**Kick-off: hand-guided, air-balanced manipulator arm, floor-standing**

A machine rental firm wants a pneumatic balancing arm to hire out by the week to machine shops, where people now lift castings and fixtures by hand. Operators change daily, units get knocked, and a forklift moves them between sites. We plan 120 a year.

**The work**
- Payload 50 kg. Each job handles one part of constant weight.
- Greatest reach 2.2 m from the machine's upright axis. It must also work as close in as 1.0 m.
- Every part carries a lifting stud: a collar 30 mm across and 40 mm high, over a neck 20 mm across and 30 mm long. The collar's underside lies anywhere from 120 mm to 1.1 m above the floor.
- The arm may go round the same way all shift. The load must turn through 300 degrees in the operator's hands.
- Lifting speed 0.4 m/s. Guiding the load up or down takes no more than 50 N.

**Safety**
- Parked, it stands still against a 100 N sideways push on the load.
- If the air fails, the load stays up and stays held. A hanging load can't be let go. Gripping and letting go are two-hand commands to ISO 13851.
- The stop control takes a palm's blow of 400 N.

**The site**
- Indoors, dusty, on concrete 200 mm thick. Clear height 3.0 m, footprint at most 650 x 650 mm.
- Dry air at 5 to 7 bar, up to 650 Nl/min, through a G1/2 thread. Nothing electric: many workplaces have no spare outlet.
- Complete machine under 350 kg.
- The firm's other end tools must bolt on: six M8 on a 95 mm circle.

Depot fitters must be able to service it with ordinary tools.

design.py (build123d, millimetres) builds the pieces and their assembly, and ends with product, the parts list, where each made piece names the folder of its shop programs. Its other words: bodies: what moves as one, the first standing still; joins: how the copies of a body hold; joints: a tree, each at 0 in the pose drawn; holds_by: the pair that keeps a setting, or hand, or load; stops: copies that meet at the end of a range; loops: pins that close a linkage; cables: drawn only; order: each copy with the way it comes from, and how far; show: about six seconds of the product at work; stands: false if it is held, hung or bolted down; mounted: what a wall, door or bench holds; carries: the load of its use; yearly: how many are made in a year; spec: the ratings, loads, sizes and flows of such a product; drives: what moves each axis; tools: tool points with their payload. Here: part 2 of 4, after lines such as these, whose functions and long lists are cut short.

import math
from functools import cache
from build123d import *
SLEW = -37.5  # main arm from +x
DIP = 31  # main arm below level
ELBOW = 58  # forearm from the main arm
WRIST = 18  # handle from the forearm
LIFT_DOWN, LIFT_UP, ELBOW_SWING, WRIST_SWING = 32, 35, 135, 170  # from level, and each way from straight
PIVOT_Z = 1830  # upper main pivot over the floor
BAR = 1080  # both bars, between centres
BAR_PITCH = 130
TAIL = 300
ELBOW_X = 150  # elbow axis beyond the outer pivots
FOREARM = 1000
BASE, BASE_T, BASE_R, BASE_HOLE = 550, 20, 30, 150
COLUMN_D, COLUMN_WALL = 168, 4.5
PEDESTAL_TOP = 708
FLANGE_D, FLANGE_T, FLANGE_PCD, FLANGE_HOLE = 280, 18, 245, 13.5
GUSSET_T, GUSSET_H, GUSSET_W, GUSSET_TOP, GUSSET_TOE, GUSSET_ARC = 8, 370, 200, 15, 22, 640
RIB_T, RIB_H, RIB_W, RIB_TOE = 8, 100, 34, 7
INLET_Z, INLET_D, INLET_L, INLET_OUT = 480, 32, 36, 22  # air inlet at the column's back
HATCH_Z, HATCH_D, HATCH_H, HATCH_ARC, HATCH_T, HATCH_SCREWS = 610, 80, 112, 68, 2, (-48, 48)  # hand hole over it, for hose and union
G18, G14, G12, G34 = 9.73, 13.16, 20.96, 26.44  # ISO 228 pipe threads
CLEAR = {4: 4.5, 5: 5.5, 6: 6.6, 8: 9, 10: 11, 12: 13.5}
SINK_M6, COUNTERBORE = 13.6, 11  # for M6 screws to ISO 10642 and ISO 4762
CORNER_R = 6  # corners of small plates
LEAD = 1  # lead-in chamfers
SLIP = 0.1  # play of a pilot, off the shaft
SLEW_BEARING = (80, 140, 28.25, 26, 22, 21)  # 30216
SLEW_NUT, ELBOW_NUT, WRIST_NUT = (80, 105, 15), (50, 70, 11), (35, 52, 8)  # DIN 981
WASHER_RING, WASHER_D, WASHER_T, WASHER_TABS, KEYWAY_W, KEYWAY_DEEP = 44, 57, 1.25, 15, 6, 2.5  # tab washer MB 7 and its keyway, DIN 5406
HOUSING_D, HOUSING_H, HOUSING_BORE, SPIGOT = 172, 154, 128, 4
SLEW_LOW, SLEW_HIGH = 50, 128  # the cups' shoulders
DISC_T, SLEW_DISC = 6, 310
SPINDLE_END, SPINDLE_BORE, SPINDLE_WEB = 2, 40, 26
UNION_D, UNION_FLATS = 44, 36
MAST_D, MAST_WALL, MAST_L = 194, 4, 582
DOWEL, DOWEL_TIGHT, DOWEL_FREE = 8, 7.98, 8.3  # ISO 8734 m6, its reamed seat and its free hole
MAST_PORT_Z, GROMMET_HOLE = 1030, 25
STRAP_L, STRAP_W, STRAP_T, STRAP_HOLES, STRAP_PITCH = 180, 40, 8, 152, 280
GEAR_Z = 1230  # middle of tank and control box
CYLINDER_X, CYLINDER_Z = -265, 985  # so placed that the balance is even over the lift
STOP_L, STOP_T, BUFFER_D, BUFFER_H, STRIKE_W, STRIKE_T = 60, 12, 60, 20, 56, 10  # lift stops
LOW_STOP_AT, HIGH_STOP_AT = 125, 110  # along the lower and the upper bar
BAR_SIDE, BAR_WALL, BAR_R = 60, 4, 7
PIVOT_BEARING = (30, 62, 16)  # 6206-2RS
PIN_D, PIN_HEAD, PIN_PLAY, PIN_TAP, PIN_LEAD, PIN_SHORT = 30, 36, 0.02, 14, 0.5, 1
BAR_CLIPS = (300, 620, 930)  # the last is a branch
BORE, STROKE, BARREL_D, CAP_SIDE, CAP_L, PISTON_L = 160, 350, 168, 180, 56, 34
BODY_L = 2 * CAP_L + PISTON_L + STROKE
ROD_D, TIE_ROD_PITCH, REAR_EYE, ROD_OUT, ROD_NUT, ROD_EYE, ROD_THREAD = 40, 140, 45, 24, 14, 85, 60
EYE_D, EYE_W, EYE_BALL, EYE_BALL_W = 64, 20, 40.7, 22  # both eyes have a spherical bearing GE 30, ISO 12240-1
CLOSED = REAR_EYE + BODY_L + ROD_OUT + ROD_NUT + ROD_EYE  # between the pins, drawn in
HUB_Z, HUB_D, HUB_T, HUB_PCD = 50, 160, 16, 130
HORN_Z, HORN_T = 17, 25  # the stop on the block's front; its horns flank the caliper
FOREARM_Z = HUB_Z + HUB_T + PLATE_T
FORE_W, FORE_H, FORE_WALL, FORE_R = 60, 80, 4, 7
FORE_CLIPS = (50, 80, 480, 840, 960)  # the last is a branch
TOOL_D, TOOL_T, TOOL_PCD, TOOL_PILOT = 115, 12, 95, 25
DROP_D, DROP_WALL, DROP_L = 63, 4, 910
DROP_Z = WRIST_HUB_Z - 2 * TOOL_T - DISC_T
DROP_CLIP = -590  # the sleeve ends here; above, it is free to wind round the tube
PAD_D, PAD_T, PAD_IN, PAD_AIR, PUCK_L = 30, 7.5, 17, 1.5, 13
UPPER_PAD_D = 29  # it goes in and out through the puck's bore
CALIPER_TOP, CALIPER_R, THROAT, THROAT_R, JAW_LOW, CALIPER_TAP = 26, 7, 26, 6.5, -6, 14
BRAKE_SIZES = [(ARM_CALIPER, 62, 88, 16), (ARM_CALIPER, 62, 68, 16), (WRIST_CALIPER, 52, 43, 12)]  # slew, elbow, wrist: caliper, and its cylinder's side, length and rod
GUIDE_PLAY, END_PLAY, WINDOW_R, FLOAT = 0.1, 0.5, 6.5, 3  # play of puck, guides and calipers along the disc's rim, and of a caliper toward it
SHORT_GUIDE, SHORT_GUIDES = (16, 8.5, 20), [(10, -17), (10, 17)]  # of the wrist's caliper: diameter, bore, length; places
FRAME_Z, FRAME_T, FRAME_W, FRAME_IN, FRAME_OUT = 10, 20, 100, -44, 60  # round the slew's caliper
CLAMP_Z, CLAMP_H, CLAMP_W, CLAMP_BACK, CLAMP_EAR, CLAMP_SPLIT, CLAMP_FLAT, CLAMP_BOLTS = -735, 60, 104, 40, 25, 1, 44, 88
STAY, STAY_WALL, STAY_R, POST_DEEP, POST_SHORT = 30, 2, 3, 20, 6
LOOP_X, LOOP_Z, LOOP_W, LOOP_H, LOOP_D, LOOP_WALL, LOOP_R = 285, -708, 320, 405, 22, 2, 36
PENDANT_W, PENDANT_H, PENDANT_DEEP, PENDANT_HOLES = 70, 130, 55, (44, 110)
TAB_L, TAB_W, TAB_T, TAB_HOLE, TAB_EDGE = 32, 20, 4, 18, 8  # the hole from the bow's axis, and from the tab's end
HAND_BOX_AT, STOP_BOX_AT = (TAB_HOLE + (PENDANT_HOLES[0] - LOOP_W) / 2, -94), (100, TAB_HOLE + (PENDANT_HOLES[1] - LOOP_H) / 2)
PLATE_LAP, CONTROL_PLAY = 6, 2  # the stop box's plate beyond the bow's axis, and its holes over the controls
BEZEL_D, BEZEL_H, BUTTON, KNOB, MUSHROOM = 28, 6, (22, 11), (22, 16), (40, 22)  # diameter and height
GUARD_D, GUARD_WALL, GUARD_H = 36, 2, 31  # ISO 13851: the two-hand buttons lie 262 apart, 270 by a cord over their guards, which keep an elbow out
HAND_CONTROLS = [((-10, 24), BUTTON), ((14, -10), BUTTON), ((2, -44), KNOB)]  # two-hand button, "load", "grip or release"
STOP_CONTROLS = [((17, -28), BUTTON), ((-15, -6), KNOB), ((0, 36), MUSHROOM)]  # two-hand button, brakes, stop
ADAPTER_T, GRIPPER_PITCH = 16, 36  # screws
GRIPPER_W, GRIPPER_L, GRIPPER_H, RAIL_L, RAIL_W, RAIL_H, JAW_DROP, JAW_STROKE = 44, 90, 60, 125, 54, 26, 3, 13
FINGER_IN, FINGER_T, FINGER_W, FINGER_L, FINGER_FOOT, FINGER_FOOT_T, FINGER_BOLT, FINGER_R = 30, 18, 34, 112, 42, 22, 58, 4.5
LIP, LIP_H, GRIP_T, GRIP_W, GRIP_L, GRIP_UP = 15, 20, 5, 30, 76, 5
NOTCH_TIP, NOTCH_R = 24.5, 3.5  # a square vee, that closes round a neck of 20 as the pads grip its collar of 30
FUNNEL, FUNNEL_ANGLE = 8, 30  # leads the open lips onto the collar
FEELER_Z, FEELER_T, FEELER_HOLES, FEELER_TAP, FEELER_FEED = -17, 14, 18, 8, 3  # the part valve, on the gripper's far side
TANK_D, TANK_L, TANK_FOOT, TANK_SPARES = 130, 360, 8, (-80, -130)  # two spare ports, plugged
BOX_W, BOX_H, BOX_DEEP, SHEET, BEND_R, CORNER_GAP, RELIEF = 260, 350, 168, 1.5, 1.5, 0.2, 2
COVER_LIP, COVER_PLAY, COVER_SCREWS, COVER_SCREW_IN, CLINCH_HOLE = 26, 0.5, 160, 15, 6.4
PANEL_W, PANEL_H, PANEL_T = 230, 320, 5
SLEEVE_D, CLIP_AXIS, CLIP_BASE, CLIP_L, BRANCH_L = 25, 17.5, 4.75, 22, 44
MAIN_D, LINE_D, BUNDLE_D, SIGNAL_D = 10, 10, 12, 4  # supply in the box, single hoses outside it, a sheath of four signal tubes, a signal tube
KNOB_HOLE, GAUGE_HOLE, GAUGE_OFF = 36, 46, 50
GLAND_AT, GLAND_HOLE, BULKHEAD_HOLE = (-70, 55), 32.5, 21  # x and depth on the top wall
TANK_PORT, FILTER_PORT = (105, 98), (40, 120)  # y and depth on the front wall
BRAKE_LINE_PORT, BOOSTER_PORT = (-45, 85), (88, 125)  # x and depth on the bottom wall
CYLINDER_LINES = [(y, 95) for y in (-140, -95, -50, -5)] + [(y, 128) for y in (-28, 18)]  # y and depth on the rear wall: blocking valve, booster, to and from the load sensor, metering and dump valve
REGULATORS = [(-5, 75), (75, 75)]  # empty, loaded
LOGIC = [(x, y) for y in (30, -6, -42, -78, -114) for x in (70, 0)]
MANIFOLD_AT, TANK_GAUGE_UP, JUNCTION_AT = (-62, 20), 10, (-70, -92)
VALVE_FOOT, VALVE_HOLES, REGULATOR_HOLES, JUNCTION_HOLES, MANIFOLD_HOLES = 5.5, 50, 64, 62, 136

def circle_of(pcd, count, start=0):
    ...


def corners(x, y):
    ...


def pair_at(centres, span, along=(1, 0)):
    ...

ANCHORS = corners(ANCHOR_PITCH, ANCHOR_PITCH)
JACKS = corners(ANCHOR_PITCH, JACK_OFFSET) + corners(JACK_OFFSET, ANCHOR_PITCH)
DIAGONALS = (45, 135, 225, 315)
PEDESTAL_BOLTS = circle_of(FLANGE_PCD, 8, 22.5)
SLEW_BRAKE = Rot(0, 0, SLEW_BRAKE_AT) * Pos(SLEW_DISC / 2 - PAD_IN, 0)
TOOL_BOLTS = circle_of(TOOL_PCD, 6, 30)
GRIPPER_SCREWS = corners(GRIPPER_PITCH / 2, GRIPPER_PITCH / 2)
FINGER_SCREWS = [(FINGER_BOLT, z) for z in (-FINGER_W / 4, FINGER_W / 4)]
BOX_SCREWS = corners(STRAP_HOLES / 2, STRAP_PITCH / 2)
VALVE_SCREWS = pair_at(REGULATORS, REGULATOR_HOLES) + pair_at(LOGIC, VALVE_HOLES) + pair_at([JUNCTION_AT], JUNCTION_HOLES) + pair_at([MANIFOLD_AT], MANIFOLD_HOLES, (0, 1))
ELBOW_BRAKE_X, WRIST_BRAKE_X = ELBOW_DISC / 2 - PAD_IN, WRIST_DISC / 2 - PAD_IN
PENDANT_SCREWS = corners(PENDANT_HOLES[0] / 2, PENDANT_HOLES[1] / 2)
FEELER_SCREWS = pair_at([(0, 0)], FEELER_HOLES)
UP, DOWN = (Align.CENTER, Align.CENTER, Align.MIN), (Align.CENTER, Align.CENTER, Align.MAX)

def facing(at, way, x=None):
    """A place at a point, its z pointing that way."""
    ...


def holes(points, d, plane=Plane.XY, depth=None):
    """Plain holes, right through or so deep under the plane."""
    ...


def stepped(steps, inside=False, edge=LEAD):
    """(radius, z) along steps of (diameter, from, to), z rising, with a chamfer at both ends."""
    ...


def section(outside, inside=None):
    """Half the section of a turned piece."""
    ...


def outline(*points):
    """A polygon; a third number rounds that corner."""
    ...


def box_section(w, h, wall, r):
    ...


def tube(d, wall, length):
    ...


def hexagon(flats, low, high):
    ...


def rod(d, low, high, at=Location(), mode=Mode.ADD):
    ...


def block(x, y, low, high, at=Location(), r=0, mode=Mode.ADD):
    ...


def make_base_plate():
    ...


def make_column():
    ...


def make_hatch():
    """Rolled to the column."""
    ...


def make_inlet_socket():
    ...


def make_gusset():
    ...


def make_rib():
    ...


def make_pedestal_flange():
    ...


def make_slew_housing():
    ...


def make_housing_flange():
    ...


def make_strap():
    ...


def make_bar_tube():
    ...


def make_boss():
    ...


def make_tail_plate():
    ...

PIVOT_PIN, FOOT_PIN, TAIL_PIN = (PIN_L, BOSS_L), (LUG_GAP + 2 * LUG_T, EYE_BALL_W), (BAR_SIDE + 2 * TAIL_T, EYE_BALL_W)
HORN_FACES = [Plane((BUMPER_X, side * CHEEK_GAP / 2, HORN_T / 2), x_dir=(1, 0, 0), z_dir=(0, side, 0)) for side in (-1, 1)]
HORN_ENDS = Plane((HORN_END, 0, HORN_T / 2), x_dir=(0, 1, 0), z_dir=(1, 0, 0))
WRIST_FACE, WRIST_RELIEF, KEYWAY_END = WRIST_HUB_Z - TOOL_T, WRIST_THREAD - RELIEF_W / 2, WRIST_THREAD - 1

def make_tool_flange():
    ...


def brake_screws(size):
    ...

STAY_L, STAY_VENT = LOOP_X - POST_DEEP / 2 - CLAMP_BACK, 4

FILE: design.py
def make_handle_post():
    with BuildPart() as post:
        extrude(box_section(STAY, POST_DEEP, STAY_WALL, STAY_R), amount=LOOP_H / 2 - POST_SHORT, both=True)
        holes([(-LOOP_H / 2, 0), (LOOP_H / 2, 0)], LOOP_D, Plane.XZ)
        holes([(0, 0)], STAY_VENT, Plane.XY, STAY)
    return post.part


def make_handle_bow():
    with BuildPart() as bow:
        with BuildLine() as path:
            FilletPolyline((0, -LOOP_H / 2), (LOOP_W / 2, -LOOP_H / 2), (LOOP_W / 2, LOOP_H / 2), (0, LOOP_H / 2), radius=LOOP_R)
        with BuildSketch(Plane.YZ):
            with Locations((-LOOP_H / 2, 0)):
                Circle(LOOP_D / 2)
                Circle(LOOP_D / 2 - LOOP_WALL, mode=Mode.SUBTRACT)
        sweep(path=path.line)
    return bow.part


def make_handle_tab():
    with BuildPart() as tab:
        block(TAB_L, TAB_W, 0, TAB_T, Pos(TAB_EDGE - TAB_L / 2, 0), CORNER_R)
        holes([(0, 0)], CLEAR[5])
    return tab.part


def make_handle_plate():
    """Welded to the bow's side and foot, it holds the stop box by all four screws. The box's middle is its origin."""
    left, top = -PENDANT_W / 2, PENDANT_H / 2
    right, bottom = LOOP_W / 2 + PLATE_LAP - STOP_BOX_AT[0], -LOOP_H / 2 - PLATE_LAP - STOP_BOX_AT[1]
    with BuildPart() as plate:
        extrude(outline((left, bottom, CORNER_R), (right, bottom, LOOP_R + PLATE_LAP), (right, top, CORNER_R), (left, top, CORNER_R)), amount=TAB_T)
        for (at, _), d in zip(STOP_CONTROLS, (GUARD_D, BEZEL_D, MUSHROOM[0])):
            holes([at], d + CONTROL_PLAY)
        holes(PENDANT_SCREWS, CLEAR[5])
    return plate.part


# Gripper
ADAPTER = stepped([(TOOL_D, -ADAPTER_T, 0), (TOOL_PILOT, 0, SPIGOT)])
ADAPTER_SINK = 7


def make_adapter():
    with BuildPart() as adapter:
        revolve(section(ADAPTER), Axis.Z)
        holes(TOOL_BOLTS, 8)
        holes(GRIPPER_SCREWS, CLEAR[6])
        holes(GRIPPER_SCREWS, COUNTERBORE, Plane.XY, ADAPTER_SINK)
    return adapter.part


def notch(wider, y):
    """The vee in a lip, across the finger at this height."""
    tip = NOTCH_TIP + wider * math.sqrt(2)
    return Plane.XZ.offset(-y) * outline((0, -tip), (tip, 0, NOTCH_R + wider), (0, tip))


def finger_side():
    back, heel = FINGER_IN + FINGER_T, FINGER_IN + FINGER_FOOT
    return outline((FINGER_IN, 0), (FINGER_IN, LIP_H - FINGER_L, FINGER_R), (FINGER_IN - LIP, LIP_H - FINGER_L), (FINGER_IN - LIP, -FINGER_L), (back, -FINGER_L, 6),
                   (back, -FINGER_FOOT_T, FINGER_R), (heel, -FINGER_FOOT_T, 2), (heel, 0))


def make_finger():
    """Its lip closes round the workpiece's neck, under the collar. The foot is deep, as the whole moment of the grip passes its two screw holes."""
    funnel_top = FUNNEL / math.tan(math.radians(FUNNEL_ANGLE)) - FINGER_L
    with BuildPart() as finger:
        extrude(finger_side(), amount=FINGER_W / 2, both=True)
        extrude(notch(0, -FINGER_L), amount=-LIP_H, mode=Mode.SUBTRACT)
        loft([notch(FUNNEL, -FINGER_L), notch(0, funnel_top)], ruled=True, mode=Mode.SUBTRACT)
        holes(FINGER_SCREWS, CLEAR[6], Plane.XZ)
    return finger.part


def make_grip_pad():
    with BuildPart() as pad:
        block(GRIP_L, GRIP_W, 0, GRIP_T, r=2)
    return pad.part


# Control box
def tray(w, h, deep):
    """A sheet with its four sides bent up; the corners are left open by a hair, and are not welded."""
    r = BEND_R + SHEET
    for span, length, plane in ((w, h, Plane.XZ), (h, w, Plane.YZ)):
        bent = outline((-span / 2, deep), (-span / 2, 0, r), (span / 2, 0, r), (span / 2, deep), (span / 2 - SHEET, deep),
                       (span / 2 - SHEET, SHEET, BEND_R), (SHEET - span / 2, SHEET, BEND_R), (SHEET - span / 2, deep))
        extrude(plane * bent, amount=length / 2 - r, both=True)
    for side in (-1, 1):
        block(SHEET, h - 2 * (SHEET + CORNER_GAP), r + RELIEF, deep, Pos(side * (w - SHEET) / 2, 0))
        block(w - 2 * (SHEET + CORNER_GAP), SHEET, r + RELIEF, deep, Pos(0, side * (h - SHEET) / 2))


COVER_Z = BOX_DEEP + SHEET + BEND_R  # the cover's face
COVER_SCREW_AT = pair_at([(0, COVER_Z - COVER_SCREW_IN)], COVER_SCREWS)
BOX_HOLES = {  # wall: (diameter, along the wall, from the back)
    "top": [(GLAND_HOLE, *GLAND_AT), *[(CLINCH_HOLE, *p) for p in COVER_SCREW_AT]],
    "bottom": [(BULKHEAD_HOLE, *BRAKE_LINE_PORT), (BULKHEAD_HOLE, *BOOSTER_PORT), *[(CLINCH_HOLE, *p) for p in COVER_SCREW_AT]],
    "front": [(BULKHEAD_HOLE, *TANK_PORT), (BULKHEAD_HOLE, *FILTER_PORT)], "rear": [(BULKHEAD_HOLE, *p) for p in CYLINDER_LINES]}


def on_wall(wall, along, deep):
    """A place on the box's outside, its z pointing out."""
    return {"top": facing((along, BOX_H / 2, deep), (0, 1, 0)), "bottom": facing((along, -BOX_H / 2, deep), (0, -1, 0), (1, 0, 0)),
            "front": facing((-BOX_W / 2, along, deep), (-1, 0, 0), (0, 1, 0)), "rear": facing((BOX_W / 2, along, deep), (1, 0, 0))}[wall]


def make_control_box():
    with BuildPart() as box:
        tray(BOX_W, BOX_H, BOX_DEEP)
        holes(BOX_SCREWS, CLEAR[8])
        for wall, cuts in BOX_HOLES.items():
            for d, along, deep in cuts:
                rod(d, -2 * SHEET, SHEET, on_wall(wall, along, deep), Mode.SUBTRACT)
    return box.part


COVER_W, COVER_H = BOX_W + 2 * (SHEET + COVER_PLAY), BOX_H + 2 * SHEET + COVER_PLAY / 2  # top and bottom wall spring to suit the screwed lips
KNOB_HOLES = [(-x, y) for x, y in REGULATORS]
GAUGE_HOLES = [(x, y + GAUGE_OFF) for x, y in KNOB_HOLES] + [(-MANIFOLD_AT[0], MANIFOLD_AT[1] + TANK_GAUGE_UP)]


def make_box_cover():
    with BuildPart() as cover:
        tray(COVER_W, COVER_H, COVER_LIP)
        holes(KNOB_HOLES, KNOB_HOLE)
        holes(GAUGE_HOLES, GAUGE_HOLE)
        holes(pair_at([(0, COVER_SCREW_IN)], COVER_SCREWS), CLEAR[5], Plane.XZ)
    return cover.part


def make_valve_panel():
    with BuildPart() as panel:
        block(PANEL_W, PANEL_H, 0, PANEL_T, r=5)
        holes(BOX_SCREWS, CLEAR[8])
        holes(VALVE_SCREWS, 4)
    return panel.part


# Standard parts
HEADS = {4: (7, 3), 5: (8.5, 4), 6: (10, 5), 8: (13, 6), 10: (16, 8), 12: (18, 10)}  # ISO 4762: head, key
HEXES = {6: (10, 4, 5.2), 12: (18, 7.5, 10.8), 16: (24, 10, 14.8)}  # across flats, head, nut


def shank(m, length):
    revolve(section([(m / 2 - 0.5, -length), (m / 2, 0.5 - length), (m / 2, 0)]), Axis.Z)


def key_socket(flats, top, deep):
    with BuildSketch(Plane.XY.offset(top)) as key:
        RegularPolygon(flats / 2, 6, major_radius=False)
    extrude(key.sketch, amount=-deep, mode=Mode.SUBTRACT)


@cache
def cap_screw(m, length):
    head, key = HEADS[m]
    with BuildPart() as screw:
        revolve(section([(head / 2, 0), (head / 2, 0.9 * m), (head / 2 - 0.1 * m, m)]), Axis.Z)
        shank(m, length)
        key_socket(key, m, 0.55 * m)
    return screw.part


@cache
def sunk_screw(m, length):
    with BuildPart() as screw:
        Cone(m / 2, 1.12 * m, 0.62 * m, align=DOWN)
        shank(m, length)
        key_socket(max(2.5, m - 2), 0, 0.4 * m)
    return screw.part


@cache
def hex_bolt(m, length):
    with BuildPart() as bolt:
        hexagon(HEXES[m][0], 0, HEXES[m][1])
        shank(m, length)
    return bolt.part


@cache
def hex_nut(m):
    with BuildPart() as nut:
        hexagon(HEXES[m][0], 0, HEXES[m][2])
        holes([(0, 0)], m)
    return nut.part


@cache
def plain_ring(d, outside, t):
    with BuildPart() as ring:
        tube(outside, (outside - d) / 2, t)
    return ring.part


@cache
def dowel(length):
    with BuildPart() as pin:
        revolve(section(stepped([(DOWEL, 0, length)], edge=0.8)), Axis.Z)
    return pin.part


def make_anchor():
    """The 125 mm that are set in the concrete are left out"""
    with BuildPart() as stud:
        revolve(section(stepped([(16, 0, 48)])), Axis.Z)
    return stud.part


def make_clinch_nut():
    with BuildPart() as nut:
        rod(8.7, 0, 2)
        rod(CLINCH_HOLE, -0.9, 0)
        holes([(0, 0)], 5)
    return nut.part


def make_tab_washer():
    """Its inner tab lies in the keyway, and one outer tab is bent up into a slot of the nut. The others are drawn flat"""
    bore, slot, tab = WRIST_NUT[0] / 2, WRIST_NUT[1] / 2 - WASHER_T, KEYWAY_W - 1
    with BuildPart() as washer:
        with BuildSketch():
            Circle(WASHER_RING / 2)
            with Locations(*[Rot(0, 0, 360 * k / WASHER_TABS) for k in range(1, WASHER_TABS)]):
                Rectangle(WASHER_D / 2, tab, align=(Align.MIN, Align.CENTER))
            Rectangle(slot, tab, align=(Align.MIN, Align.CENTER))
            Circle(bore + SLIP, mode=Mode.SUBTRACT)
            with Locations((bore + SLIP, 0)):
                Rectangle(2 * KEYWAY_DEEP, KEYWAY_W - SLIP)
        extrude(amount=WASHER_T)
        block(WASHER_T, tab, 0, WRIST_NUT[2] - 2, Pos(slot + WASHER_T / 2, 0))
    return washer.part


def raceway(bearing):
    """Roller diameter, and the cup's raceway radius at its back and its face."""
    d, outside, _, _, cup, _ = bearing
    face = outside / 2 - 0.09 * (outside - d)
    return 0.21 * (outside - d), face - cup * math.tan(math.radians(16)), face


@cache
def taper_cup(bearing):
    """Its back lies on z = 0."""
    _, back, face = raceway(bearing)
    with BuildPart() as cup:
        revolve(section([(bearing[1] / 2 - 0.6, 0), (bearing[1] / 2, 0.6), (bearing[1] / 2, bearing[4])], [(back, 0), (face, bearing[4])]), Axis.Z)
    return cup.part


@cache
def taper_cone(bearing):
    """Its back lies at the bearing's width."""
    d, _, width, cone, cup, count = bearing
    roller, back, face = raceway(bearing)
    low, high, lean = 0.2 * width, 0.8 * width, (face - back) / cup
    track = lambda z: back + lean * z - roller / math.cos(math.radians(16)) + 0.2
    with BuildPart() as ring:
        revolve(section([(track(low), width - cone), (track(low), low), (track(high), high), (track(high) + 0.35 * roller, high), (track(high) + 0.35 * roller, width)],
                        [(d / 2, width - cone), (d / 2, width - 0.6), (d / 2 + 0.6, width)]), Axis.Z)
        middle = 0.47 * width
        with Locations(*[Rot(0, 0, 360 * k / count) * Pos(back + lean * middle - roller / 2 / math.cos(math.radians(16)) - 0.04, 0, middle) * Rot(0, 16, 0) for k in range(count)]):
            Cylinder(roller / 2, 0.52 * width)
    return ring.part


BALL_D, BALL_PCD, BALLS, INNER_RING, OUTER_RING = 9.5, 46, 9, 40, 52


def make_pivot_bearing_outer():
    """With its balls and its two seals."""
    _, outside, width = PIVOT_BEARING
    lip, land = INNER_RING / 2 + 0.1, OUTER_RING / 2
    with BuildPart() as ring:
        revolve(section(stepped([(outside, 0, width)], edge=0.6), [(land, 0), (land, 0.6), (lip, 0.6), (lip, 2), (land, 2), (land, width - 2), (lip, width - 2), (lip, width - 0.6), (land, width - 0.6), (land, width)]), Axis.Z)
        with Locations((0, 0, width / 2)), PolarLocations(BALL_PCD / 2, BALLS):
            Sphere(BALL_D / 2)
    return ring.part


def make_pivot_bearing_inner():
    with BuildPart() as ring:
        revolve(section([(INNER_RING / 2, 0), (INNER_RING / 2, PIVOT_BEARING[2])], stepped([(PIN_D, 0, PIVOT_BEARING[2])], True, 0.6)), Axis.Z)
        with Locations((0, 0, PIVOT_BEARING[2] / 2)):
            Torus(BALL_PCD / 2, BALL_D / 2 + 0.03, mode=Mode.SUBTRACT)
    return ring.part


@cache
def shaft_seal(size):
    """The air side lies on z = 0."""
    r, h, w = size[0] / 2, (size[1] - size[0]) / 2, size[2]
    case = [(0.93, 0), (1, 0.1), (1, 0.9), (0.93, 1), (0.76, 1), (0.72, 0.95), (0.72, 0.28)]
    lip = [(0.3, 0.28), (0.25, 0.42), (0.38, 0.6), (0.38, 0.88), (0.23, 0.95), (0, 0.72), (0.2, 0.28), (0.22, 0)]
    with BuildPart() as seal:
        with BuildSketch(Plane.XZ):
            Polygon(*[(r + a * h, b * w) for a, b in case], *[(r + a * w, b * w) for a, b in lip], align=None)
        revolve(axis=Axis.Z)
    return seal.part


@cache
def slotted_nut(size):
    d, outside, t = size
    with BuildPart() as nut:
        revolve(section([(outside / 2 - 0.3 * t, 0), (outside / 2, 0.3 * t), (outside / 2, t)], [(d / 2, 0), (d / 2, t)]), Axis.Z)
        with PolarLocations(outside / 2, 4):
            Box(0.06 * outside, 0.1 * outside, 2 * t, mode=Mode.SUBTRACT)
    return nut.part


def make_grease_nipple():
    with BuildPart() as nipple:
        hexagon(7, 0, 3)
        revolve(section([(3, -5.5), (3, 3), (2.4, 4.4), (2.4, 5.8), (3.2, 6.8), (3.2, 7.9), (1.6, 10.5)]), Axis.Z)
    return nipple.part


def stud_buffer(d, h, m):
    with BuildPart() as buffer:
        revolve(section([(d / 2, 0), (d / 2, h - 3), (d / 2 - 3, h)]), Axis.Z)
        shank(m, 10)
    return buffer.part


def make_grommet():
    with BuildPart() as grommet:
        revolve(section([(16, -MAST_WALL - 4), (16, -MAST_WALL - 1.5), (GROMMET_HOLE / 2, -MAST_WALL - 1.5), (GROMMET_HOLE / 2, 0), (16, 0), (16, 2.5)], [(9, -MAST_WALL - 4), (9, 2.5)]), Axis.Z)
    return grommet.part


def sleeve_saddle(length, slot=0):
    """The sleeve runs along x, over one sunk screw."""
    with BuildSketch(Plane.YZ) as ring:
        with Locations((0, CLIP_AXIS)):
            Circle(SLEEVE_D / 2 + 4.5)
        Rectangle(30, CLIP_AXIS, align=(Align.CENTER, Align.MIN))
        with Locations((0, CLIP_AXIS)):
            Circle(SLEEVE_D / 2 + 0.25, mode=Mode.SUBTRACT)
            if slot:
                Rectangle(slot, 20, align=(Align.CENTER, Align.MIN), mode=Mode.SUBTRACT)
    extrude(ring.sketch, amount=length / 2, both=True)
    holes([(0, 0)], CLEAR[4], Plane.XY.offset(CLIP_AXIS), CLIP_AXIS)
    rod(9.2, CLIP_BASE, 2 * CLIP_AXIS, mode=Mode.SUBTRACT)
    with Locations((0, 0, CLIP_BASE)):
        Cone(2, 4.48, 2.48, align=DOWN, mode=Mode.SUBTRACT)


def make_sleeve_clip():
    """The sleeve snaps in from above."""
    with BuildPart() as clip:
        sleeve_saddle(CLIP_L, 14)
    return clip.part


# Air equipment, bought as units
SOCKET = 12  # a tube goes so far into a push-in port


def push_in(at, d, length=16):
    """A push-in port for a tube of d that stands out along z."""
    rod(d + 6, 0, length, at)
    rod(d + 0.4, length - SOCKET, length, at, Mode.SUBTRACT)


ELBOW_AXIS, ELBOW_REACH = 17, 28
SIDE_PORT, INNER_PORT = facing((ELBOW_REACH - 16, 0, ELBOW_AXIS), (1, 0, 0)), facing((0, 0, -8), (0, 0, -1))


@cache
def elbow_fitting(thread, d):
    """The thread points to -z, the tube goes in from +x."""
    with BuildPart() as fitting:
        rod(thread, -7, 0)
        hexagon(max(round(thread) + 3, d + 6), 0, 6)
        rod(d + 5, 6, ELBOW_AXIS + d / 2 + 4)
        push_in(facing((0, 0, ELBOW_AXIS), (1, 0, 0)), d, ELBOW_REACH)
        rod(thread / 2, -7, ELBOW_AXIS, mode=Mode.SUBTRACT)
        rod(thread / 2 - 1, 0, ELBOW_REACH, facing((0, 0, ELBOW_AXIS), (1, 0, 0)), Mode.SUBTRACT)
    return fitting.part


STRAIGHT_PORT, THROTTLE_BORE = Pos(0, 0, 7), 3.5


def straight_fitting(bore):
    with BuildPart() as fitting:
        rod(G14, -7, 0)
        hexagon(19, 0, 7)
        push_in(STRAIGHT_PORT, 12)
        holes([(0, 0)], bore)
    return fitting.part


def make_tank_fitting():
    return straight_fitting(7)


def make_supply_throttle():
    return straight_fitting(THROTTLE_BORE)


def make_signal_bulkhead():
    """Push-in on both sides of a wall whose outside is z = 0."""
    with BuildPart() as union:
        hexagon(24, 0, 5)
        rod(20, -12, 0)
        push_in(Pos(0, 0, 5), LINE_D)
        push_in(INNER_PORT, SIGNAL_D)
        holes([(0, 0)], 3)
    return union.part


def make_bulkhead_elbow():
    with BuildPart() as union:
        hexagon(24, 0, 5)
        rod(20, -12, 0)
        rod(17, 5, ELBOW_AXIS + 10)
        push_in(facing((0, 0, ELBOW_AXIS), (1, 0, 0)), 12, ELBOW_REACH)
        push_in(INNER_PORT, MAIN_D)
    return union.part


@cache
def lock_nut(m, flats, t):
    with BuildPart() as nut:
        hexagon(flats, 0, t)
        holes([(0, 0)], m)
    return nut.part


def make_sleeve_gland():
    with BuildPart() as gland:
        hexagon(36, 0, 6)
        revolve(section([(16, -12), (16, 6), (17, 6), (17, 20), (15, 23)]), Axis.Z)
        holes([(0, 0)], SLEEVE_D + 0.6)
    return gland.part


BRANCH_PORT = facing((BRANCH_L / 2 - 16, 21, CLIP_AXIS), (1, 0, 0))
END_PORTS = [facing((BRANCH_L / 2, y, CLIP_AXIS), (1, 0, 0)) for y in (-14, 0, 14)]


def make_sleeve_branch():
    """One of the sleeve's tubes ends in it, at a reducer for a brake's hose."""
    with BuildPart() as branch:
        sleeve_saddle(BRANCH_L)
        rod(LINE_D + 5, -20, 0, BRANCH_PORT)
        push_in(BRANCH_PORT, LINE_D)
    return branch.part


def make_sleeve_end():
    """It grips the sleeve, and the three sheaths in which the tubes go on."""
    with BuildPart() as end:
        sleeve_saddle(BRANCH_L)
        block(16, 46, 0, 2 * CLIP_AXIS, Pos(BRANCH_L / 2 + 8, 0), 3)
        for port in END_PORTS:
            rod(BUNDLE_D + 0.4, 0, 16, port, Mode.SUBTRACT)
    return end.part


def make_inlet_valve():
    """Lockable shut-off valve. Shut, it vents all up to the manifold's check valve, and with that the controls."""
    with BuildPart() as valve:
        rod(G12, -12, 0)
        hexagon(26, 0, 50)
        rod(12, 0, 22, facing((0, 0, 22), (0, 1, 0)))
        block(14, 3, 12, 80, Pos(0, 23.5))
        rod(14, -12, 50, mode=Mode.SUBTRACT)
        rod(G12, 38, 50, mode=Mode.SUBTRACT)
    return valve.part


UNION_NECK, UNION_L = 9, 44


def make_union_rotor():
    with BuildPart() as rotor:
        rod(G12, 0, 14)
        push_in(Pos(0, 0, 14), 12)
        hexagon(27, -UNION_NECK + 1, 0)
        rod(20, -UNION_NECK - 26, -UNION_NECK + 1)
        rod(28, -UNION_NECK - 14, -UNION_NECK - 6)  # its bearing
        holes([(0, 0)], 9)
        key_socket(10, -UNION_NECK - 14, 12)  # a key reaches it from below, through the body
    return rotor.part


def make_union_body():
    with BuildPart() as body:
        rod(UNION_D, -UNION_NECK - UNION_L, -UNION_NECK)
        Box(UNION_FLATS, 2 * UNION_D, 4 * UNION_L, mode=Mode.INTERSECT)
        push_in(facing((0, 0, -UNION_NECK - UNION_L), (0, 0, -1)), 12)
        rod(20.1, -UNION_NECK - 26.1, 0, mode=Mode.SUBTRACT)
        rod(28.1, -UNION_NECK - 14.05, -UNION_NECK - 5.95, mode=Mode.SUBTRACT)
        holes([(0, 0)], 11.7)
    return body.part


TIE_RODS = corners(TIE_ROD_PITCH / 2, TIE_ROD_PITCH / 2)
CYLINDER_TOP = REAR_EYE + BODY_L
CYLINDER_PORTS = [facing((0, CAP_SIDE / 2, z), (0, 1, 0)) for z in (REAR_EYE + CAP_L / 2, CYLINDER_TOP - CAP_L / 2)]
SENSOR_PORT, DUMP_PORT = (facing((x, CAP_SIDE / 2, CYLINDER_TOP - CAP_L / 2), (0, 1, 0), (0, 0, -1)) for x in (-48, 52))
TIE_THREAD = (REAR_EYE + CAP_L / 2, REAR_EYE + CAP_L)  # the tie rods are screwed into the rear cap


def end_cap(low, port, inner, tie_hole):
    block(CAP_SIDE, CAP_SIDE, low, low + CAP_L, r=12)
    holes(TIE_RODS, tie_hole, Plane.XY.offset(low))
    rod(G34, -16, 0, port, Mode.SUBTRACT)
    rod(14, -CAP_SIDE / 2 + 30, 0, port, Mode.SUBTRACT)
    rod(14, *sorted((low + CAP_L / 2, inner)), Pos(0, 37), Mode.SUBTRACT)
    rod(12, 0, 4, Pos(26, 0, 19) * port)  # cushion screw


def spherical_eye():
    """About the origin, for a pin along y."""
    rod(EYE_D, -EYE_W / 2, EYE_W / 2, facing((0, 0, 0), (0, 1, 0)))
    with Locations(Rot(90, 0, 0)):
        Sphere(EYE_BALL / 2 + 0.02, mode=Mode.SUBTRACT)


def make_eye_ball():
    with BuildPart() as ball:
        Sphere(EYE_BALL / 2)
        Box(EYE_D, EYE_D, EYE_BALL_W, mode=Mode.INTERSECT)
        revolve(section(stepped([(PIN_D, -EYE_BALL_W / 2, EYE_BALL_W / 2)], True, 0.6)), Axis.Z, mode=Mode.SUBTRACT)
    return ball.part


def make_cylinder_rear_cap():
    """The rear pin is the origin, the rod points to +z."""
    with BuildPart() as cap:
        end_cap(REAR_EYE, CYLINDER_PORTS[0], REAR_EYE + CAP_L, 16)
        block(EYE_D - 4, EYE_W, 0, REAR_EYE)
        spherical_eye()
    return cap.part


def make_cylinder_front_cap():
    with BuildPart() as cap:
        end_cap(CYLINDER_TOP - CAP_L, CYLINDER_PORTS[1], CYLINDER_TOP - CAP_L, 16.2)
        rod(G18, -8, 0, SENSOR_PORT, Mode.SUBTRACT)  # gauge port, open to the rod side
        rod(G12, -12, 0, DUMP_PORT, Mode.SUBTRACT)  # second port, likewise
        rod(14, 30 - CAP_SIDE / 2, 0, DUMP_PORT, Mode.SUBTRACT)
        rod(14, -CAP_L / 2, 0, DUMP_PORT * Pos(0, 0, 37 - CAP_SIDE / 2) * Rot(0, -90, 0), Mode.SUBTRACT)
        rod(62, CYLINDER_TOP, CYLINDER_TOP + 16)  # rod bush and wiper
        rod(ROD_D + 0.1, REAR_EYE, 2 * CYLINDER_TOP, mode=Mode.SUBTRACT)
    return cap.part


def make_cylinder_barrel():
    with BuildPart() as barrel:
        with Locations((0, 0, REAR_EYE + CAP_L)):
            tube(BARREL_D, (BARREL_D - BORE) / 2, BODY_L - 2 * CAP_L)
    return barrel.part


def make_cylinder_tie_rod():
    with BuildPart() as tie:
        rod(16, TIE_THREAD[0], CYLINDER_TOP + 20)
        hexagon(24, CYLINDER_TOP, CYLINDER_TOP + 13)
    return tie.part


def make_cylinder_rod():
    """Drawn in, with its piston: two low-friction seals and a wear band stand out from it."""
    low, shoulder = REAR_EYE + CAP_L, CYLINDER_TOP + ROD_OUT
    lands = [(BORE - 2, 4), (BORE - 0.1, 5), (BORE - 2, 3), (BORE - 0.1, 10), (BORE - 2, 3), (BORE - 0.1, 5), (BORE - 2, 4)]
    with BuildPart() as piston:
        for d, length in lands:
            rod(d, low, low + length)
            low += length
        rod(ROD_D, low, shoulder)
        rod(36, shoulder, shoulder + ROD_THREAD)
    return piston.part


def make_rod_eye():
    """Its pin is the origin."""
    with BuildPart() as eye:
        rod(52, -ROD_EYE, -25)
        block(46, EYE_W, -25, 0)
        spherical_eye()
        rod(36, -ROD_EYE, ROD_THREAD - ROD_EYE - 8, mode=Mode.SUBTRACT)
    return eye.part


FUSE_L, METERING_L = 40, 56
SENSOR_PORTS = [facing((14, y, 26), (1, 0, 0)) for y in (-9, 9)]  # in, out


def make_air_fuse():
    with BuildPart() as fuse:
        rod(G34, -12, 0)
        hexagon(32, 0, FUSE_L)
        rod(G34, FUSE_L - 16, FUSE_L, mode=Mode.SUBTRACT)
        holes([(0, 0)], 16)
    return fuse.part


def make_load_sensor():
    """It senses through its thread."""
    with BuildPart() as valve:
        rod(G18, -7, 0)
        hexagon(17, 0, 8)
        block(28, 36, 8, 44, r=3)
        rod(18, 44, 60)  # set screw
        for port in SENSOR_PORTS:
            push_in(port, LINE_D)
    return valve.part


METERING_PILOT, DUMP_PILOT = facing((0, -20, 26), (0, -1, 0)), facing((14, 0, 24), (1, 0, 0))


def make_metering_valve():
    """Wide open at rest; piloted, it leaves only its bypass."""
    with BuildPart() as valve:
        rod(G34, -12, 0)
        hexagon(32, 0, 8)
        block(40, 40, 8, METERING_L, r=3)
        rod(12, 20, 30, facing((0, 0, 26), (0, 1, 0)))  # the bypass needle, under a sealed cap
        rod(G34, METERING_L - 16, METERING_L, mode=Mode.SUBTRACT)
        holes([(0, 0)], 16)
        push_in(METERING_PILOT, LINE_D)
    return valve.part


def make_dump_valve():
    """Shut at rest; piloted, it lets the cylinder down to the setting of its spring."""
    with BuildPart() as valve:
        rod(G12, -12, 0)
        hexagon(27, 0, 8)
        block(28, 28, 8, 40, r=3)
        rod(26, 40, 62)  # silencer ring
        rod(18, 62, 80)  # spring and set screw
        push_in(DUMP_PILOT, LINE_D)
    return valve.part


BLOCKING_INLET, BLOCKING_PILOT = facing((0, -20, 38), (0, -1, 0), (1, 0, 0)), facing((0, -20, 73), (0, -1, 0))


def make_blocking_valve():
    with BuildPart() as valve:
        rod(G34, -12, 0)
        hexagon(32, 0, 8)
        block(40, 40, 8, 84, r=3)
        rod(G34, -16, 0, BLOCKING_INLET, Mode.SUBTRACT)
        push_in(BLOCKING_PILOT, LINE_D)
    return valve.part


BOOSTER_SUPPLY, BOOSTER_SETTING = Pos(0, -12, 68), Pos(0, 14, 68)


def make_booster():
    """Its outlet is the thread; it vents through the silencer ring in its waist."""
    with BuildPart() as valve:
        rod(G34, -12, 0)
        hexagon(32, 0, 8)
        for d, low, high in ((50, 8, 34), (44, 34, 46), (50, 46, 68)):
            rod(d, low, high)
        rod(G14, -9, 0, BOOSTER_SUPPLY, Mode.SUBTRACT)
        push_in(BOOSTER_SETTING, LINE_D)
    return valve.part


def make_silencer():
    with BuildPart() as silencer:
        rod(G34, -12, 0)
        hexagon(30, 0, 7)
        with Locations((0, 0, 7)):
            Cone(13, 9, 32, align=UP)
    return silencer.part


TANK_AXIS = TANK_FOOT + TANK_D / 2
TANK_BOSS, RELIEF_BOSS = (facing((side * TANK_D / 2 * 0.8, -100 * side, TANK_AXIS - TANK_D / 2 * 0.6), (side * 0.8, 0, -0.6)) for side in (1, -1))
DRAIN_BOSS = facing((0, -TANK_L / 2 - 4, TANK_AXIS), (0, -1, 0))
SPARE_BOSSES = [facing((-TANK_D / 2 * 0.8, y, TANK_AXIS + TANK_D / 2 * 0.6), (-0.8, 0, 0.6)) for y in TANK_SPARES]
TANK_BOSSES = (TANK_BOSS, RELIEF_BOSS, DRAIN_BOSS, *SPARE_BOSSES)


def make_tank():
    """It stands along y, its two feet on z = 0."""
    ends = lambda r, half, knuckle: outline((0, -half), (r, 8 - half, knuckle), (r, half - 8, knuckle), (0, half))
    with BuildPart() as tank:
        revolve(Pos(0, 0, TANK_AXIS) * ends(TANK_D / 2, TANK_L / 2, 22), Axis((0, 0, TANK_AXIS), (0, 1, 0)))
        for y in (-STRAP_PITCH / 2, STRAP_PITCH / 2):
            block(STRAP_L, 30, 0, TANK_FOOT / 2, Pos(0, y), 4)
            block(40, 30, 0, TANK_FOOT + 4, Pos(0, y))
        for boss in TANK_BOSSES:
            rod(22, -8, 4, boss)
        revolve(Pos(0, 0, TANK_AXIS) * ends(TANK_D / 2 - 2.5, TANK_L / 2 - 2.5, 19.5), Axis((0, 0, TANK_AXIS), (0, 1, 0)), mode=Mode.SUBTRACT)
        for boss in TANK_BOSSES:
            rod(G14, -12, 4, boss, Mode.SUBTRACT)
        holes(BOX_SCREWS, CLEAR[8], Plane.XY.offset(TANK_FOOT), TANK_FOOT)
    return tank.part


def make_tank_plug():
    with BuildPart() as plug:
        rod(G14, -7, 0)
        hexagon(19, 0, 7)
    return plug.part


def make_drain_valve():
    with BuildPart() as valve:
        rod(G14, -7, 0)
        hexagon(19, 0, 34)
        block(8, 12, 8, 32, Pos(0, 14), 2)
    return valve.part


def make_safety_valve():
    with BuildPart() as valve:
        rod(G14, -7, 0)
        hexagon(17, 0, 8)
        rod(15, 8, 36)
        rod(18, 36, 42)  # pull cap, for testing
    return valve.part


FILTER_INLET = facing((-12, 0, 64), (-1, 0, 0))

def make_filter_regulator():
    """Its outlet passes through the box's wall at z = 0; the bowl hangs toward -x."""
    with BuildPart() as unit:
        block(40, 40, 0, 48, r=3)
        rod(20, -12, 0)
        push_in(INNER_PORT, MAIN_D)
        upright = facing((0, 0, 26), (1, 0, 0))
        rod(34, -80, -20, upright)
        rod(10, -92, -80, upright)
        rod(28, 20, 52, upright)
        rod(36, 20, 34, facing((0, 0, 26), (0, -1, 0)))  # gauge
        rod(20, 48, 76)
        rod(18, -12, 0, FILTER_INLET)
        push_in(FILTER_INLET, 12)
    return unit.part


def valve_foot(span, wide):
    block(span + 12, wide, 0, VALVE_FOOT, r=2)
    holes(pair_at([(0, 0)], span), CLEAR[4])


REGULATOR_PORTS = [facing((x, -25, 92), (0, -1, 0)) for x in (-12, 12)]  # in, out
FACE_Z = COVER_Z - SHEET - PANEL_T  # the cover's face over the panel


def gauge(low, at):
    rod(10, low, FACE_Z - 18, at)
    rod(GAUGE_HOLE - 3, FACE_Z - 18, FACE_Z + 4, at)


def make_regulator():
    """On a bracket, so that knob and gauge stand through the cover."""
    with BuildPart() as unit:
        valve_foot(REGULATOR_HOLES, 40)
        block(12, 40, VALVE_FOOT, 72)
        block(50, 50, 72, 112, r=4)
        rod(42, 112, 148)
        rod(12, 148, FACE_Z - 4)
        rod(KNOB_HOLE - 4, FACE_Z - 4, FACE_Z + 20)
        block(12, GAUGE_OFF, 86, 98, Pos(0, GAUGE_OFF / 2 + 6))
        gauge(98, Pos(0, GAUGE_OFF))
        for port in REGULATOR_PORTS:
            push_in(port, SIGNAL_D)
    return unit.part


VALVE_PORTS = [Pos(x, y, 30) for x, y in (*corners(12, 8), (0, -8))]  # in, out, second inlet or outlet, pilot, second pilot


def logic_valve(ports, knob=0):
    with BuildPart() as valve:
        valve_foot(VALVE_HOLES, 24)
        block(38, 32, VALVE_FOOT, 30, r=2)
        if knob:
            rod(18, 16, 16 + knob, facing((0, 0, 18), (0, -1, 0)))
        for k in ports:
            push_in(VALVE_PORTS[k], SIGNAL_D)
    return valve.part


def make_selector_valve():
    """Its outlet is joined to the first inlet at rest, and to the second when piloted."""
    return logic_valve((0, 1, 2, 3))


def make_pilot_valve():
    """It feeds the second outlet at rest and the first when piloted, and vents the other."""
    return logic_valve((0, 1, 2, 3))


def make_gripper_valve():
    """The pilot turns the air to the first outlet and the second pilot to the second, and there it stays. Nothing turns it by hand."""
    return logic_valve((0, 1, 2, 3, 4))


def make_load_memory():
    """The pilot opens it and the second pilot, which overrules the first, vents its outlet; it stays as it was put."""
    return logic_valve((0, 1, 3, 4))


def make_permit_valve():
    """It passes air at rest, and vents its outlet when piloted."""
    return logic_valve((0, 1, 3))


def make_relay_valve():
    """It vents its outlet at rest, and passes air when piloted."""
    return logic_valve((0, 1, 3))


def make_shuttle_valve():
    """It passes air from either inlet."""
    return logic_valve((0, 1, 2))


def make_two_hand_valve():
    """It passes air while both inlets have it, if they got it within half a second."""
    return logic_valve((0, 1, 2))


def make_supply_sensor():
    return logic_valve((0, 1), 16)


JUNCTION_PORTS = [[Pos(18 - 12 * k, 24 - 12 * row, 22) for k in range(count)] for row, count in enumerate((3, 3, 4, 3, 4))]  # five separate galleries


def make_junction_block():
    with BuildPart() as junction:
        valve_foot(JUNCTION_HOLES, 24)
        block(50, 62, VALVE_FOOT, 22, r=2)
        for gallery in JUNCTION_PORTS:
            for port in gallery:
                push_in(port, SIGNAL_D)
    return junction.part


MANIFOLD_MAINS = [Pos(x, 0, 28) for x in (-53, 52, 30)]  # inlet; behind the check valve, tank and booster
MANIFOLD_TAPS = [Pos(x, y, 28) for x in (-32, -19, -6) for y in (9, -9)]  # the first lies before the check valve


def make_manifold():
    with BuildPart() as manifold:
        valve_foot(MANIFOLD_HOLES, 24)
        block(126, 32, VALVE_FOOT, 28, r=2)
        gauge(28, Pos(TANK_GAUGE_UP, 0))  # shows what the tank holds
        for port in MANIFOLD_MAINS + MANIFOLD_TAPS:
            push_in(port, MAIN_D if port in MANIFOLD_MAINS else SIGNAL_D)
    return manifold.part


PUCK_Z = -DISC_T / 2 - PAD_AIR - PUCK_L
BRAKE_FACES = [size[2] - length for size, _, length, _ in BRAKE_SIZES]
BRAKE_PORTS = [Pos(side / 2, 0, size[2] - 24) * Rot(0, 90, 0) for size, side, _, _ in BRAKE_SIZES]


def brake_cylinder(k):
    """Its disc springs push the rod out, and air draws it in."""
    size, side, _, d = BRAKE_SIZES[k]
    with BuildPart() as body:
        block(side, side, BRAKE_FACES[k], size[2], r=6)
        hexagon(13, BRAKE_FACES[k] - 5, BRAKE_FACES[k])  # this screw takes up wear, and frees the brake without air
        holes(brake_screws(size), CLEAR[size[4]])
        rod(d + 0.1, BRAKE_FACES[k] + 5, 0, mode=Mode.SUBTRACT)
        rod(G18, -8, 0, BRAKE_PORTS[k], Mode.SUBTRACT)
    return body.part


def brake_rod(k):
    """Drawn in."""
    with BuildPart() as piston:
        rod(BRAKE_SIZES[k][3], BRAKE_FACES[k] + 5, PUCK_Z)
    return piston.part


def make_brake_puck():
    """It only lies on its rod, which so takes no side load."""
    with BuildPart() as puck:
        revolve(section(stepped([(PAD_D - GUIDE_PLAY, 0, PUCK_L)], edge=LEAD / 2)), Axis.Z)
    return puck.part


def make_brake_pad():
    with BuildPart() as pad:
        revolve(section([(UPPER_PAD_D / 2, 0), (UPPER_PAD_D / 2, PAD_T - LEAD / 2), ((UPPER_PAD_D - LEAD) / 2, PAD_T)]), Axis.Z)
        shank(8, 10)
    return pad.part


PENDANT_PORT = facing((0, PENDANT_H / 2, -PENDANT_DEEP / 2), (0, 1, 0))
PLUG_L, PLUG_THREAD, PLUG_DEEP = 22, 20, 9


def pendant(controls):
    """Three hand valves in a box, with one socket for their four tubes. The face with the controls lies on z = 0; the first is sunk in a guard."""
    with BuildPart() as box:
        block(PENDANT_W, PENDANT_H, -PENDANT_DEEP, 0, r=6)
        with Locations(controls[0][0]):
            tube(GUARD_D, GUARD_WALL, GUARD_H)
        for at, (d, high) in controls:
            rod(BEZEL_D, 0, BEZEL_H, Pos(*at))
            rod(d, BEZEL_H, high, Pos(*at))
        rod(PLUG_THREAD, -PLUG_DEEP - 1, 0, PENDANT_PORT, Mode.SUBTRACT)
        holes(PENDANT_SCREWS, 5, Plane.XY, 12)
    return box.part


def make_hand_valve_box():
    return pendant(HAND_CONTROLS)


def make_stop_valve_box():
    return pendant(STOP_CONTROLS)


def make_tube_plug():
    """A keyed insert with a nipple for each tube, in a screwed sleeve that grips the sheath."""
    with BuildPart() as plug:
        rod(PLUG_THREAD, -PLUG_DEEP, 0)
        hexagon(22, 0, 8)
        rod(17, 8, PLUG_L)
        rod(BUNDLE_D + 0.4, PLUG_L - SOCKET, PLUG_L, mode=Mode.SUBTRACT)
        holes(circle_of(6, 4), 2.5)
    return plug.part


FEELER_FACE = Plane((GRIPPER_W / 2, 0, FEELER_Z), x_dir=(0, 1, 0), z_dir=(1, 0, 0))
FEELER_PORTS = [facing((19, y, FEELER_T / 2), (1, 0, 0)) for y in (-7, 7)]  # "held", "empty"


def make_part_valve():
    """The magnet on the gripper's piston works it. It takes the closing air through its foot, which an O-ring seals."""
    with BuildPart() as valve:
        block(38, 28, 0, FEELER_T, r=2)
        holes(FEELER_SCREWS, CLEAR[4])
        rod(FEELER_FEED, 0, FEELER_T / 2, mode=Mode.SUBTRACT)
        for port in FEELER_PORTS:
            push_in(port, SIGNAL_D)
    return valve.part


GRIPPER_PORTS = [facing((-GRIPPER_W / 2, -32, z), (-1, 0, 0), (0, 1, 0)) for z in (-9, -25)]  # open, close
JAW_W, JAW_H, JAW_L = 26, 16, 46


def jaw_section(play):
    """A T that slides along y."""
    w, top, neck = JAW_W / 2 + play, -GRIPPER_H + JAW_H - JAW_DROP + play, -GRIPPER_H + 6 - play
    return Plane.XZ * outline((-w - 2, -GRIPPER_H - JAW_DROP), (w + 2, -GRIPPER_H - JAW_DROP), (w + 2, neck), (w + 6, neck), (w + 6, top), (-w - 6, top), (-w - 6, neck), (-w - 2, neck))


def make_gripper_body():
    with BuildPart() as body:
        block(GRIPPER_W, GRIPPER_L, RAIL_H - GRIPPER_H, 0, r=3)
        block(RAIL_W, RAIL_L, -GRIPPER_H, RAIL_H - GRIPPER_H, r=3)
        extrude(jaw_section(0.05), amount=RAIL_L, both=True, mode=Mode.SUBTRACT)
        block(RAIL_W - 2, 2 * (FINGER_IN + FINGER_FOOT - JAW_L - JAW_STROKE), -GRIPPER_H, RAIL_H - GRIPPER_H)  # the wedge's housing
        holes(GRIPPER_SCREWS, 6, Plane.XY, 14)
        holes(FEELER_SCREWS, 4, FEELER_FACE, FEELER_TAP)
        holes([(0, 0)], FEELER_FEED, FEELER_FACE, FEELER_TAP)  # the closing side's second port
        for port in GRIPPER_PORTS:
            rod(G18, -8, 0, port, Mode.SUBTRACT)
    return body.part


def make_gripper_jaw():
    with BuildPart() as jaw:
        extrude(Pos(0, FINGER_IN + FINGER_FOOT - JAW_L / 2) * jaw_section(0), amount=JAW_L / 2, both=True)
        holes([(z, y) for y, z in FINGER_SCREWS], 6, Plane.XY.offset(-GRIPPER_H - JAW_DROP + 12), 12)
    return jaw.part


# Places
UPRIGHT, OVER = Rot(90, 0, 0), Rot(180, 0, 0)  # a plate on edge, its top toward -y; upside down
STAND = Pos(0, 0, PEDESTAL_TOP)
MAST = Rot(0, 0, SLEW)
HEAD = MAST * STAND
FORK = MAST * Pos(0, 0, PIVOT_Z)
UPPER = FORK * Rot(0, DIP, 0)
LOWER = FORK * Pos(0, 0, -BAR_PITCH) * Rot(0, DIP, 0)
KNEE = UPPER * Pos(BAR, 0, 0) * Rot(0, -DIP, 0)
BLOCK = KNEE * Pos(ELBOW_X, 0, 0)
HUB = BLOCK * Rot(0, 0, ELBOW)
FORE = HUB * Pos(0, 0, FOREARM_Z)
TIP = FORE * Pos(FOREARM, 0, 0)
HAND = TIP * Rot(0, 0, WRIST)
TOOL = HAND * Pos(0, 0, DROP_Z - DROP_L - TOOL_T)
GRIP = TOOL * Pos(0, 0, -ADAPTER_T)
JAWS = [GRIP, GRIP * Rot(0, 0, 180)]
CLAMP = HAND * Pos(0, 0, CLAMP_Z)
LOOP = HAND * facing((LOOP_X, 0, LOOP_Z), (1, 0, 0), (0, 1, 0))
PENDANTS = [LOOP * Pos(*at, -LOOP_D / 2 - TAB_T) for at in (HAND_BOX_AT, STOP_BOX_AT)]
PENDANT_BOLTS = [PENDANTS[0] * Pos(*PENDANT_SCREWS[n]) for n in (0, 3)] + [PENDANTS[1] * Pos(*p) for p in PENDANT_SCREWS]
BOX = MAST * facing((0, MAST_D / 2 + STRAP_T, GEAR_Z), (0, 1, 0), (-1, 0, 0))
TANK = MAST * facing((0, -MAST_D / 2 - STRAP_T, GEAR_Z), (0, -1, 0), (1, 0, 0))
PANEL = BOX * Pos(0, 0, SHEET + PANEL_T)
INLET = facing((0, COLUMN_D / 2 + INLET_OUT - INLET_L, INLET_Z), (0, 1, 0), (0, 0, 1))
HATCH = Pos(0, 0, HATCH_Z) * Rot(0, 0, HATCH_ARC / 2) * facing((0, COLUMN_D / 2 + HATCH_T, 0), (0, -1, 0), (1, 0, 0))
UNION = STAND * Pos(0, 0, SPINDLE_END)
PIVOTS = [at * Pos(0, 0, z) for at in (FORK, KNEE) for z in (0, -BAR_PITCH)]
PIVOT_ENDS = [at * Rot(0, 0, turn) * UPRIGHT for at in PIVOTS for turn in (0, 180)]  # z points out along the pin
LIFT_STOPS = [(LOWER, OVER, LOW_STOP_AT, LIFT_DOWN), (UPPER, Location(), HIGH_STOP_AT, -LIFT_UP)]
STRIKES = [bar * turn * Pos(x, 0, BAR_SIDE / 2) for bar, turn, x, _ in LIFT_STOPS]
BUFFERS = [bar * Rot(0, end - DIP, 0) * turn * Pos(x, 0, BAR_SIDE / 2 + STRIKE_T + BUFFER_H) * OVER for bar, turn, x, end in LIFT_STOPS]
HORN = BLOCK * Pos(0, 0, HORN_Z)
BUMPERS = [HORN * face.location for face in HORN_FACES]
KEEPER = HORN * HORN_ENDS.location
BRAKES = [HEAD * Pos(0, 0, HOUSING_H + DISC_T / 2) * SLEW_BRAKE, BLOCK * Pos(ELBOW_BRAKE_X, 0, HUB_Z - DISC_T / 2), TIP * Pos(WRIST_BRAKE_X, 0, WRIST_FACE - DISC_T / 2)]
BRAKE_CYLINDERS = [at * Rot(0, 0, turn) for at, turn in zip(BRAKES, (0, -90, 0))]
BRAKE_FITTINGS = [at * port * Rot(0, 0, turn) for at, port, turn in zip(BRAKE_CYLINDERS, BRAKE_PORTS, (-90, 0, 90))]
BRAKE_BOLTS = [[at * Pos(*p, face) * OVER for p in brake_screws(sizes[0])] for at, face, sizes in zip(BRAKES, BRAKE_FACES, BRAKE_SIZES)]
FRAME = BRAKES[0] * Pos(0, 0, FRAME_Z)
GUIDES = [BRAKES[2] * Pos(*p, CALIPER_TOP) for p in SHORT_GUIDES]
FINGERS = [at * facing((0, 0, -GRIPPER_H - JAW_DROP), (1, 0, 0), (0, 1, 0)) for at in JAWS]
FEELER = GRIP * FEELER_FACE.location
GRIPPER_FITTINGS = [GRIP * port for port in GRIPPER_PORTS]
BAR_HOLDS, FORE_HOLDS = [UPPER * Pos(x, 0, BAR_SIDE / 2) for x in BAR_CLIPS], [FORE * Pos(x, 0, FORE_H) for x in FORE_CLIPS]
CLIPS, BRANCHES = BAR_HOLDS[:-1] + FORE_HOLDS[:-1], [BAR_HOLDS[-1], FORE_HOLDS[-1]]
SLEEVE_END = HAND * facing((DROP_D / 2, 0, DROP_CLIP), (1, 0, 0), (0, 0, -1))
PLUGS = [at * PENDANT_PORT for at in PENDANTS]
BULKHEADS = FILTER, TANK_ELBOW, BOOSTER_ELBOW, BRAKE_LINE, PILOT_LINE, SETTING_LINE, RELEASE_LINE, OPEN_LINE, METERING_LINE, DUMP_LINE = [BOX * at for at in (
    on_wall("front", *FILTER_PORT), on_wall("front", *TANK_PORT) * Rot(0, 0, 160), on_wall("bottom", *BOOSTER_PORT), on_wall("bottom", *BRAKE_LINE_PORT),
    *[on_wall("rear", *p) for p in CYLINDER_LINES])]
GLAND = BOX * on_wall("top", *GLAND_AT)
COVER_FIXINGS = [BOX * on_wall(wall, *p) for wall in ("top", "bottom") for p in COVER_SCREW_AT]
REGULATOR_AT, LOGIC_AT = ([PANEL * Pos(*p) for p in points] for points in (REGULATORS, LOGIC))
MANIFOLD, JUNCTION = PANEL * Pos(*MANIFOLD_AT) * Rot(0, 0, 90), PANEL * Pos(*JUNCTION_AT)


def cylinder_line(dip):
    """Length between the cylinder's pins, and its lean toward the mast."""
    dx, dz = -TAIL * math.cos(math.radians(dip)) - CYLINDER_X, PIVOT_Z + TAIL * math.sin(math.radians(dip)) - CYLINDER_Z
    return math.hypot(dx, dz), math.degrees(math.atan2(dx, dz))


SPAN, LEAN = cylinder_line(DIP)
FOOT_EYE, TAIL_EYE = MAST * Pos(CYLINDER_X, 0, CYLINDER_Z), UPPER * Pos(-TAIL, 0, 0)
PINS = [(at * UPRIGHT, *pin) for at, pin in zip([*PIVOTS, FOOT_EYE, TAIL_EYE], [*[PIVOT_PIN] * 4, FOOT_PIN, TAIL_PIN])]  # z points to the near side
COVERS, BUSHES = [at * Pos(0, 0, across / 2) for at, across, _ in PINS], [at * Pos(0, 0, clamped / 2) for at, _, clamped in PINS]
CYLINDER = FOOT_EYE * Rot(0, LEAN, 0)
PISTON = CYLINDER * Pos(0, 0, SPAN - CLOSED)
FALL_FUSE, RISE_FUSE = CYLINDER * facing((0, CAP_SIDE / 2, CYLINDER_TOP - CAP_L / 2), (0, 1, 0), (-1, 0, 0)), CYLINDER * CYLINDER_PORTS[0]
METERING = FALL_FUSE * Pos(0, 0, FUSE_L)
BLOCKING = METERING * Pos(0, 0, METERING_L)
BOOSTER = BLOCKING * BLOCKING_INLET
THROTTLE = BOOSTER * BOOSTER_SUPPLY
LOAD_SENSOR, DUMP = CYLINDER * SENSOR_PORT, CYLINDER * DUMP_PORT


def at_each(place, points, z=0, turn=Location()):
    return [place * Pos(*p, z) * turn for p in points]


def copies(places, piece):
    return [place * piece for place in places]


if __name__ == "__main__":
    rib, boss, bar_tube, strap, tool_flange, tail_plate = make_rib(), make_boss(), make_bar_tube(), make_strap(), make_tool_flange(), make_tail_plate()
    fuse, ball = make_air_fuse(), make_eye_ball()
    tilt = Rot(0, 90, 0)
    assembly = Compound(children=[
        Pos(0, 0, 0) * make_base_plate(),  # Base plate-1
        Pos(0, 0, BASE_T) * make_column(),  # Column-1
        INLET * make_inlet_socket(),  # Inlet socket-1
        HATCH * make_hatch(),  # Hatch-1
        *copies([facing((0, COLUMN_D / 2 + HATCH_T, HATCH_Z + up), (0, 1, 0)) for up in HATCH_SCREWS], cap_screw(4, 8)),  # Hatch screw
        *copies([Rot(0, 0, a) * Pos(COLUMN_D / 2, GUSSET_T / 2, BASE_T) * UPRIGHT for a in DIAGONALS], make_gusset()),  # Gusset
        *copies([STAND * Rot(0, 0, a) * Pos(COLUMN_D / 2, -RIB_T / 2, -FLANGE_T) * UPRIGHT * OVER for a in DIAGONALS], rib),  # Rib
        STAND * Pos(0, 0, -FLANGE_T) * make_pedestal_flange(),  # Pedestal flange-1
        *copies(at_each(Pos(), ANCHORS), make_anchor()),  # Anchor
        *copies(at_each(Pos(), ANCHORS, BASE_T), plain_ring(17, 30, 3)),  # Anchor washer
        *copies(at_each(Pos(), ANCHORS, BASE_T + 3), hex_nut(16)),  # Anchor nut
        *copies(at_each(Pos(), JACKS, 45), cap_screw(12, 45)),  # Levelling screw
        INLET * Pos(0, 0, INLET_L) * make_inlet_valve(),  # Inlet valve-1
        INLET * OVER * elbow_fitting(G12, 12),  # Inlet fitting-1

        STAND * make_slew_housing(),  # Slew housing-1
        STAND * make_housing_flange(),  # Housing flange-1
        *copies(at_each(STAND, PEDESTAL_BOLTS, FLANGE_T), hex_bolt(12, 50)),  # Pedestal bolt
        *copies(at_each(STAND, PEDESTAL_BOLTS, -FLANGE_T, OVER), hex_nut(12)),  # Pedestal nut
        *copies([STAND * Pos(0, 0, SLEW_HIGH), STAND * Pos(0, 0, SLEW_LOW) * OVER], taper_cup(SLEW_BEARING)),  # Slew cup
        *copies([HEAD * Pos(0, 0, SLEW_HIGH), HEAD * Pos(0, 0, SLEW_LOW) * OVER], taper_cone(SLEW_BEARING)),  # Slew cone
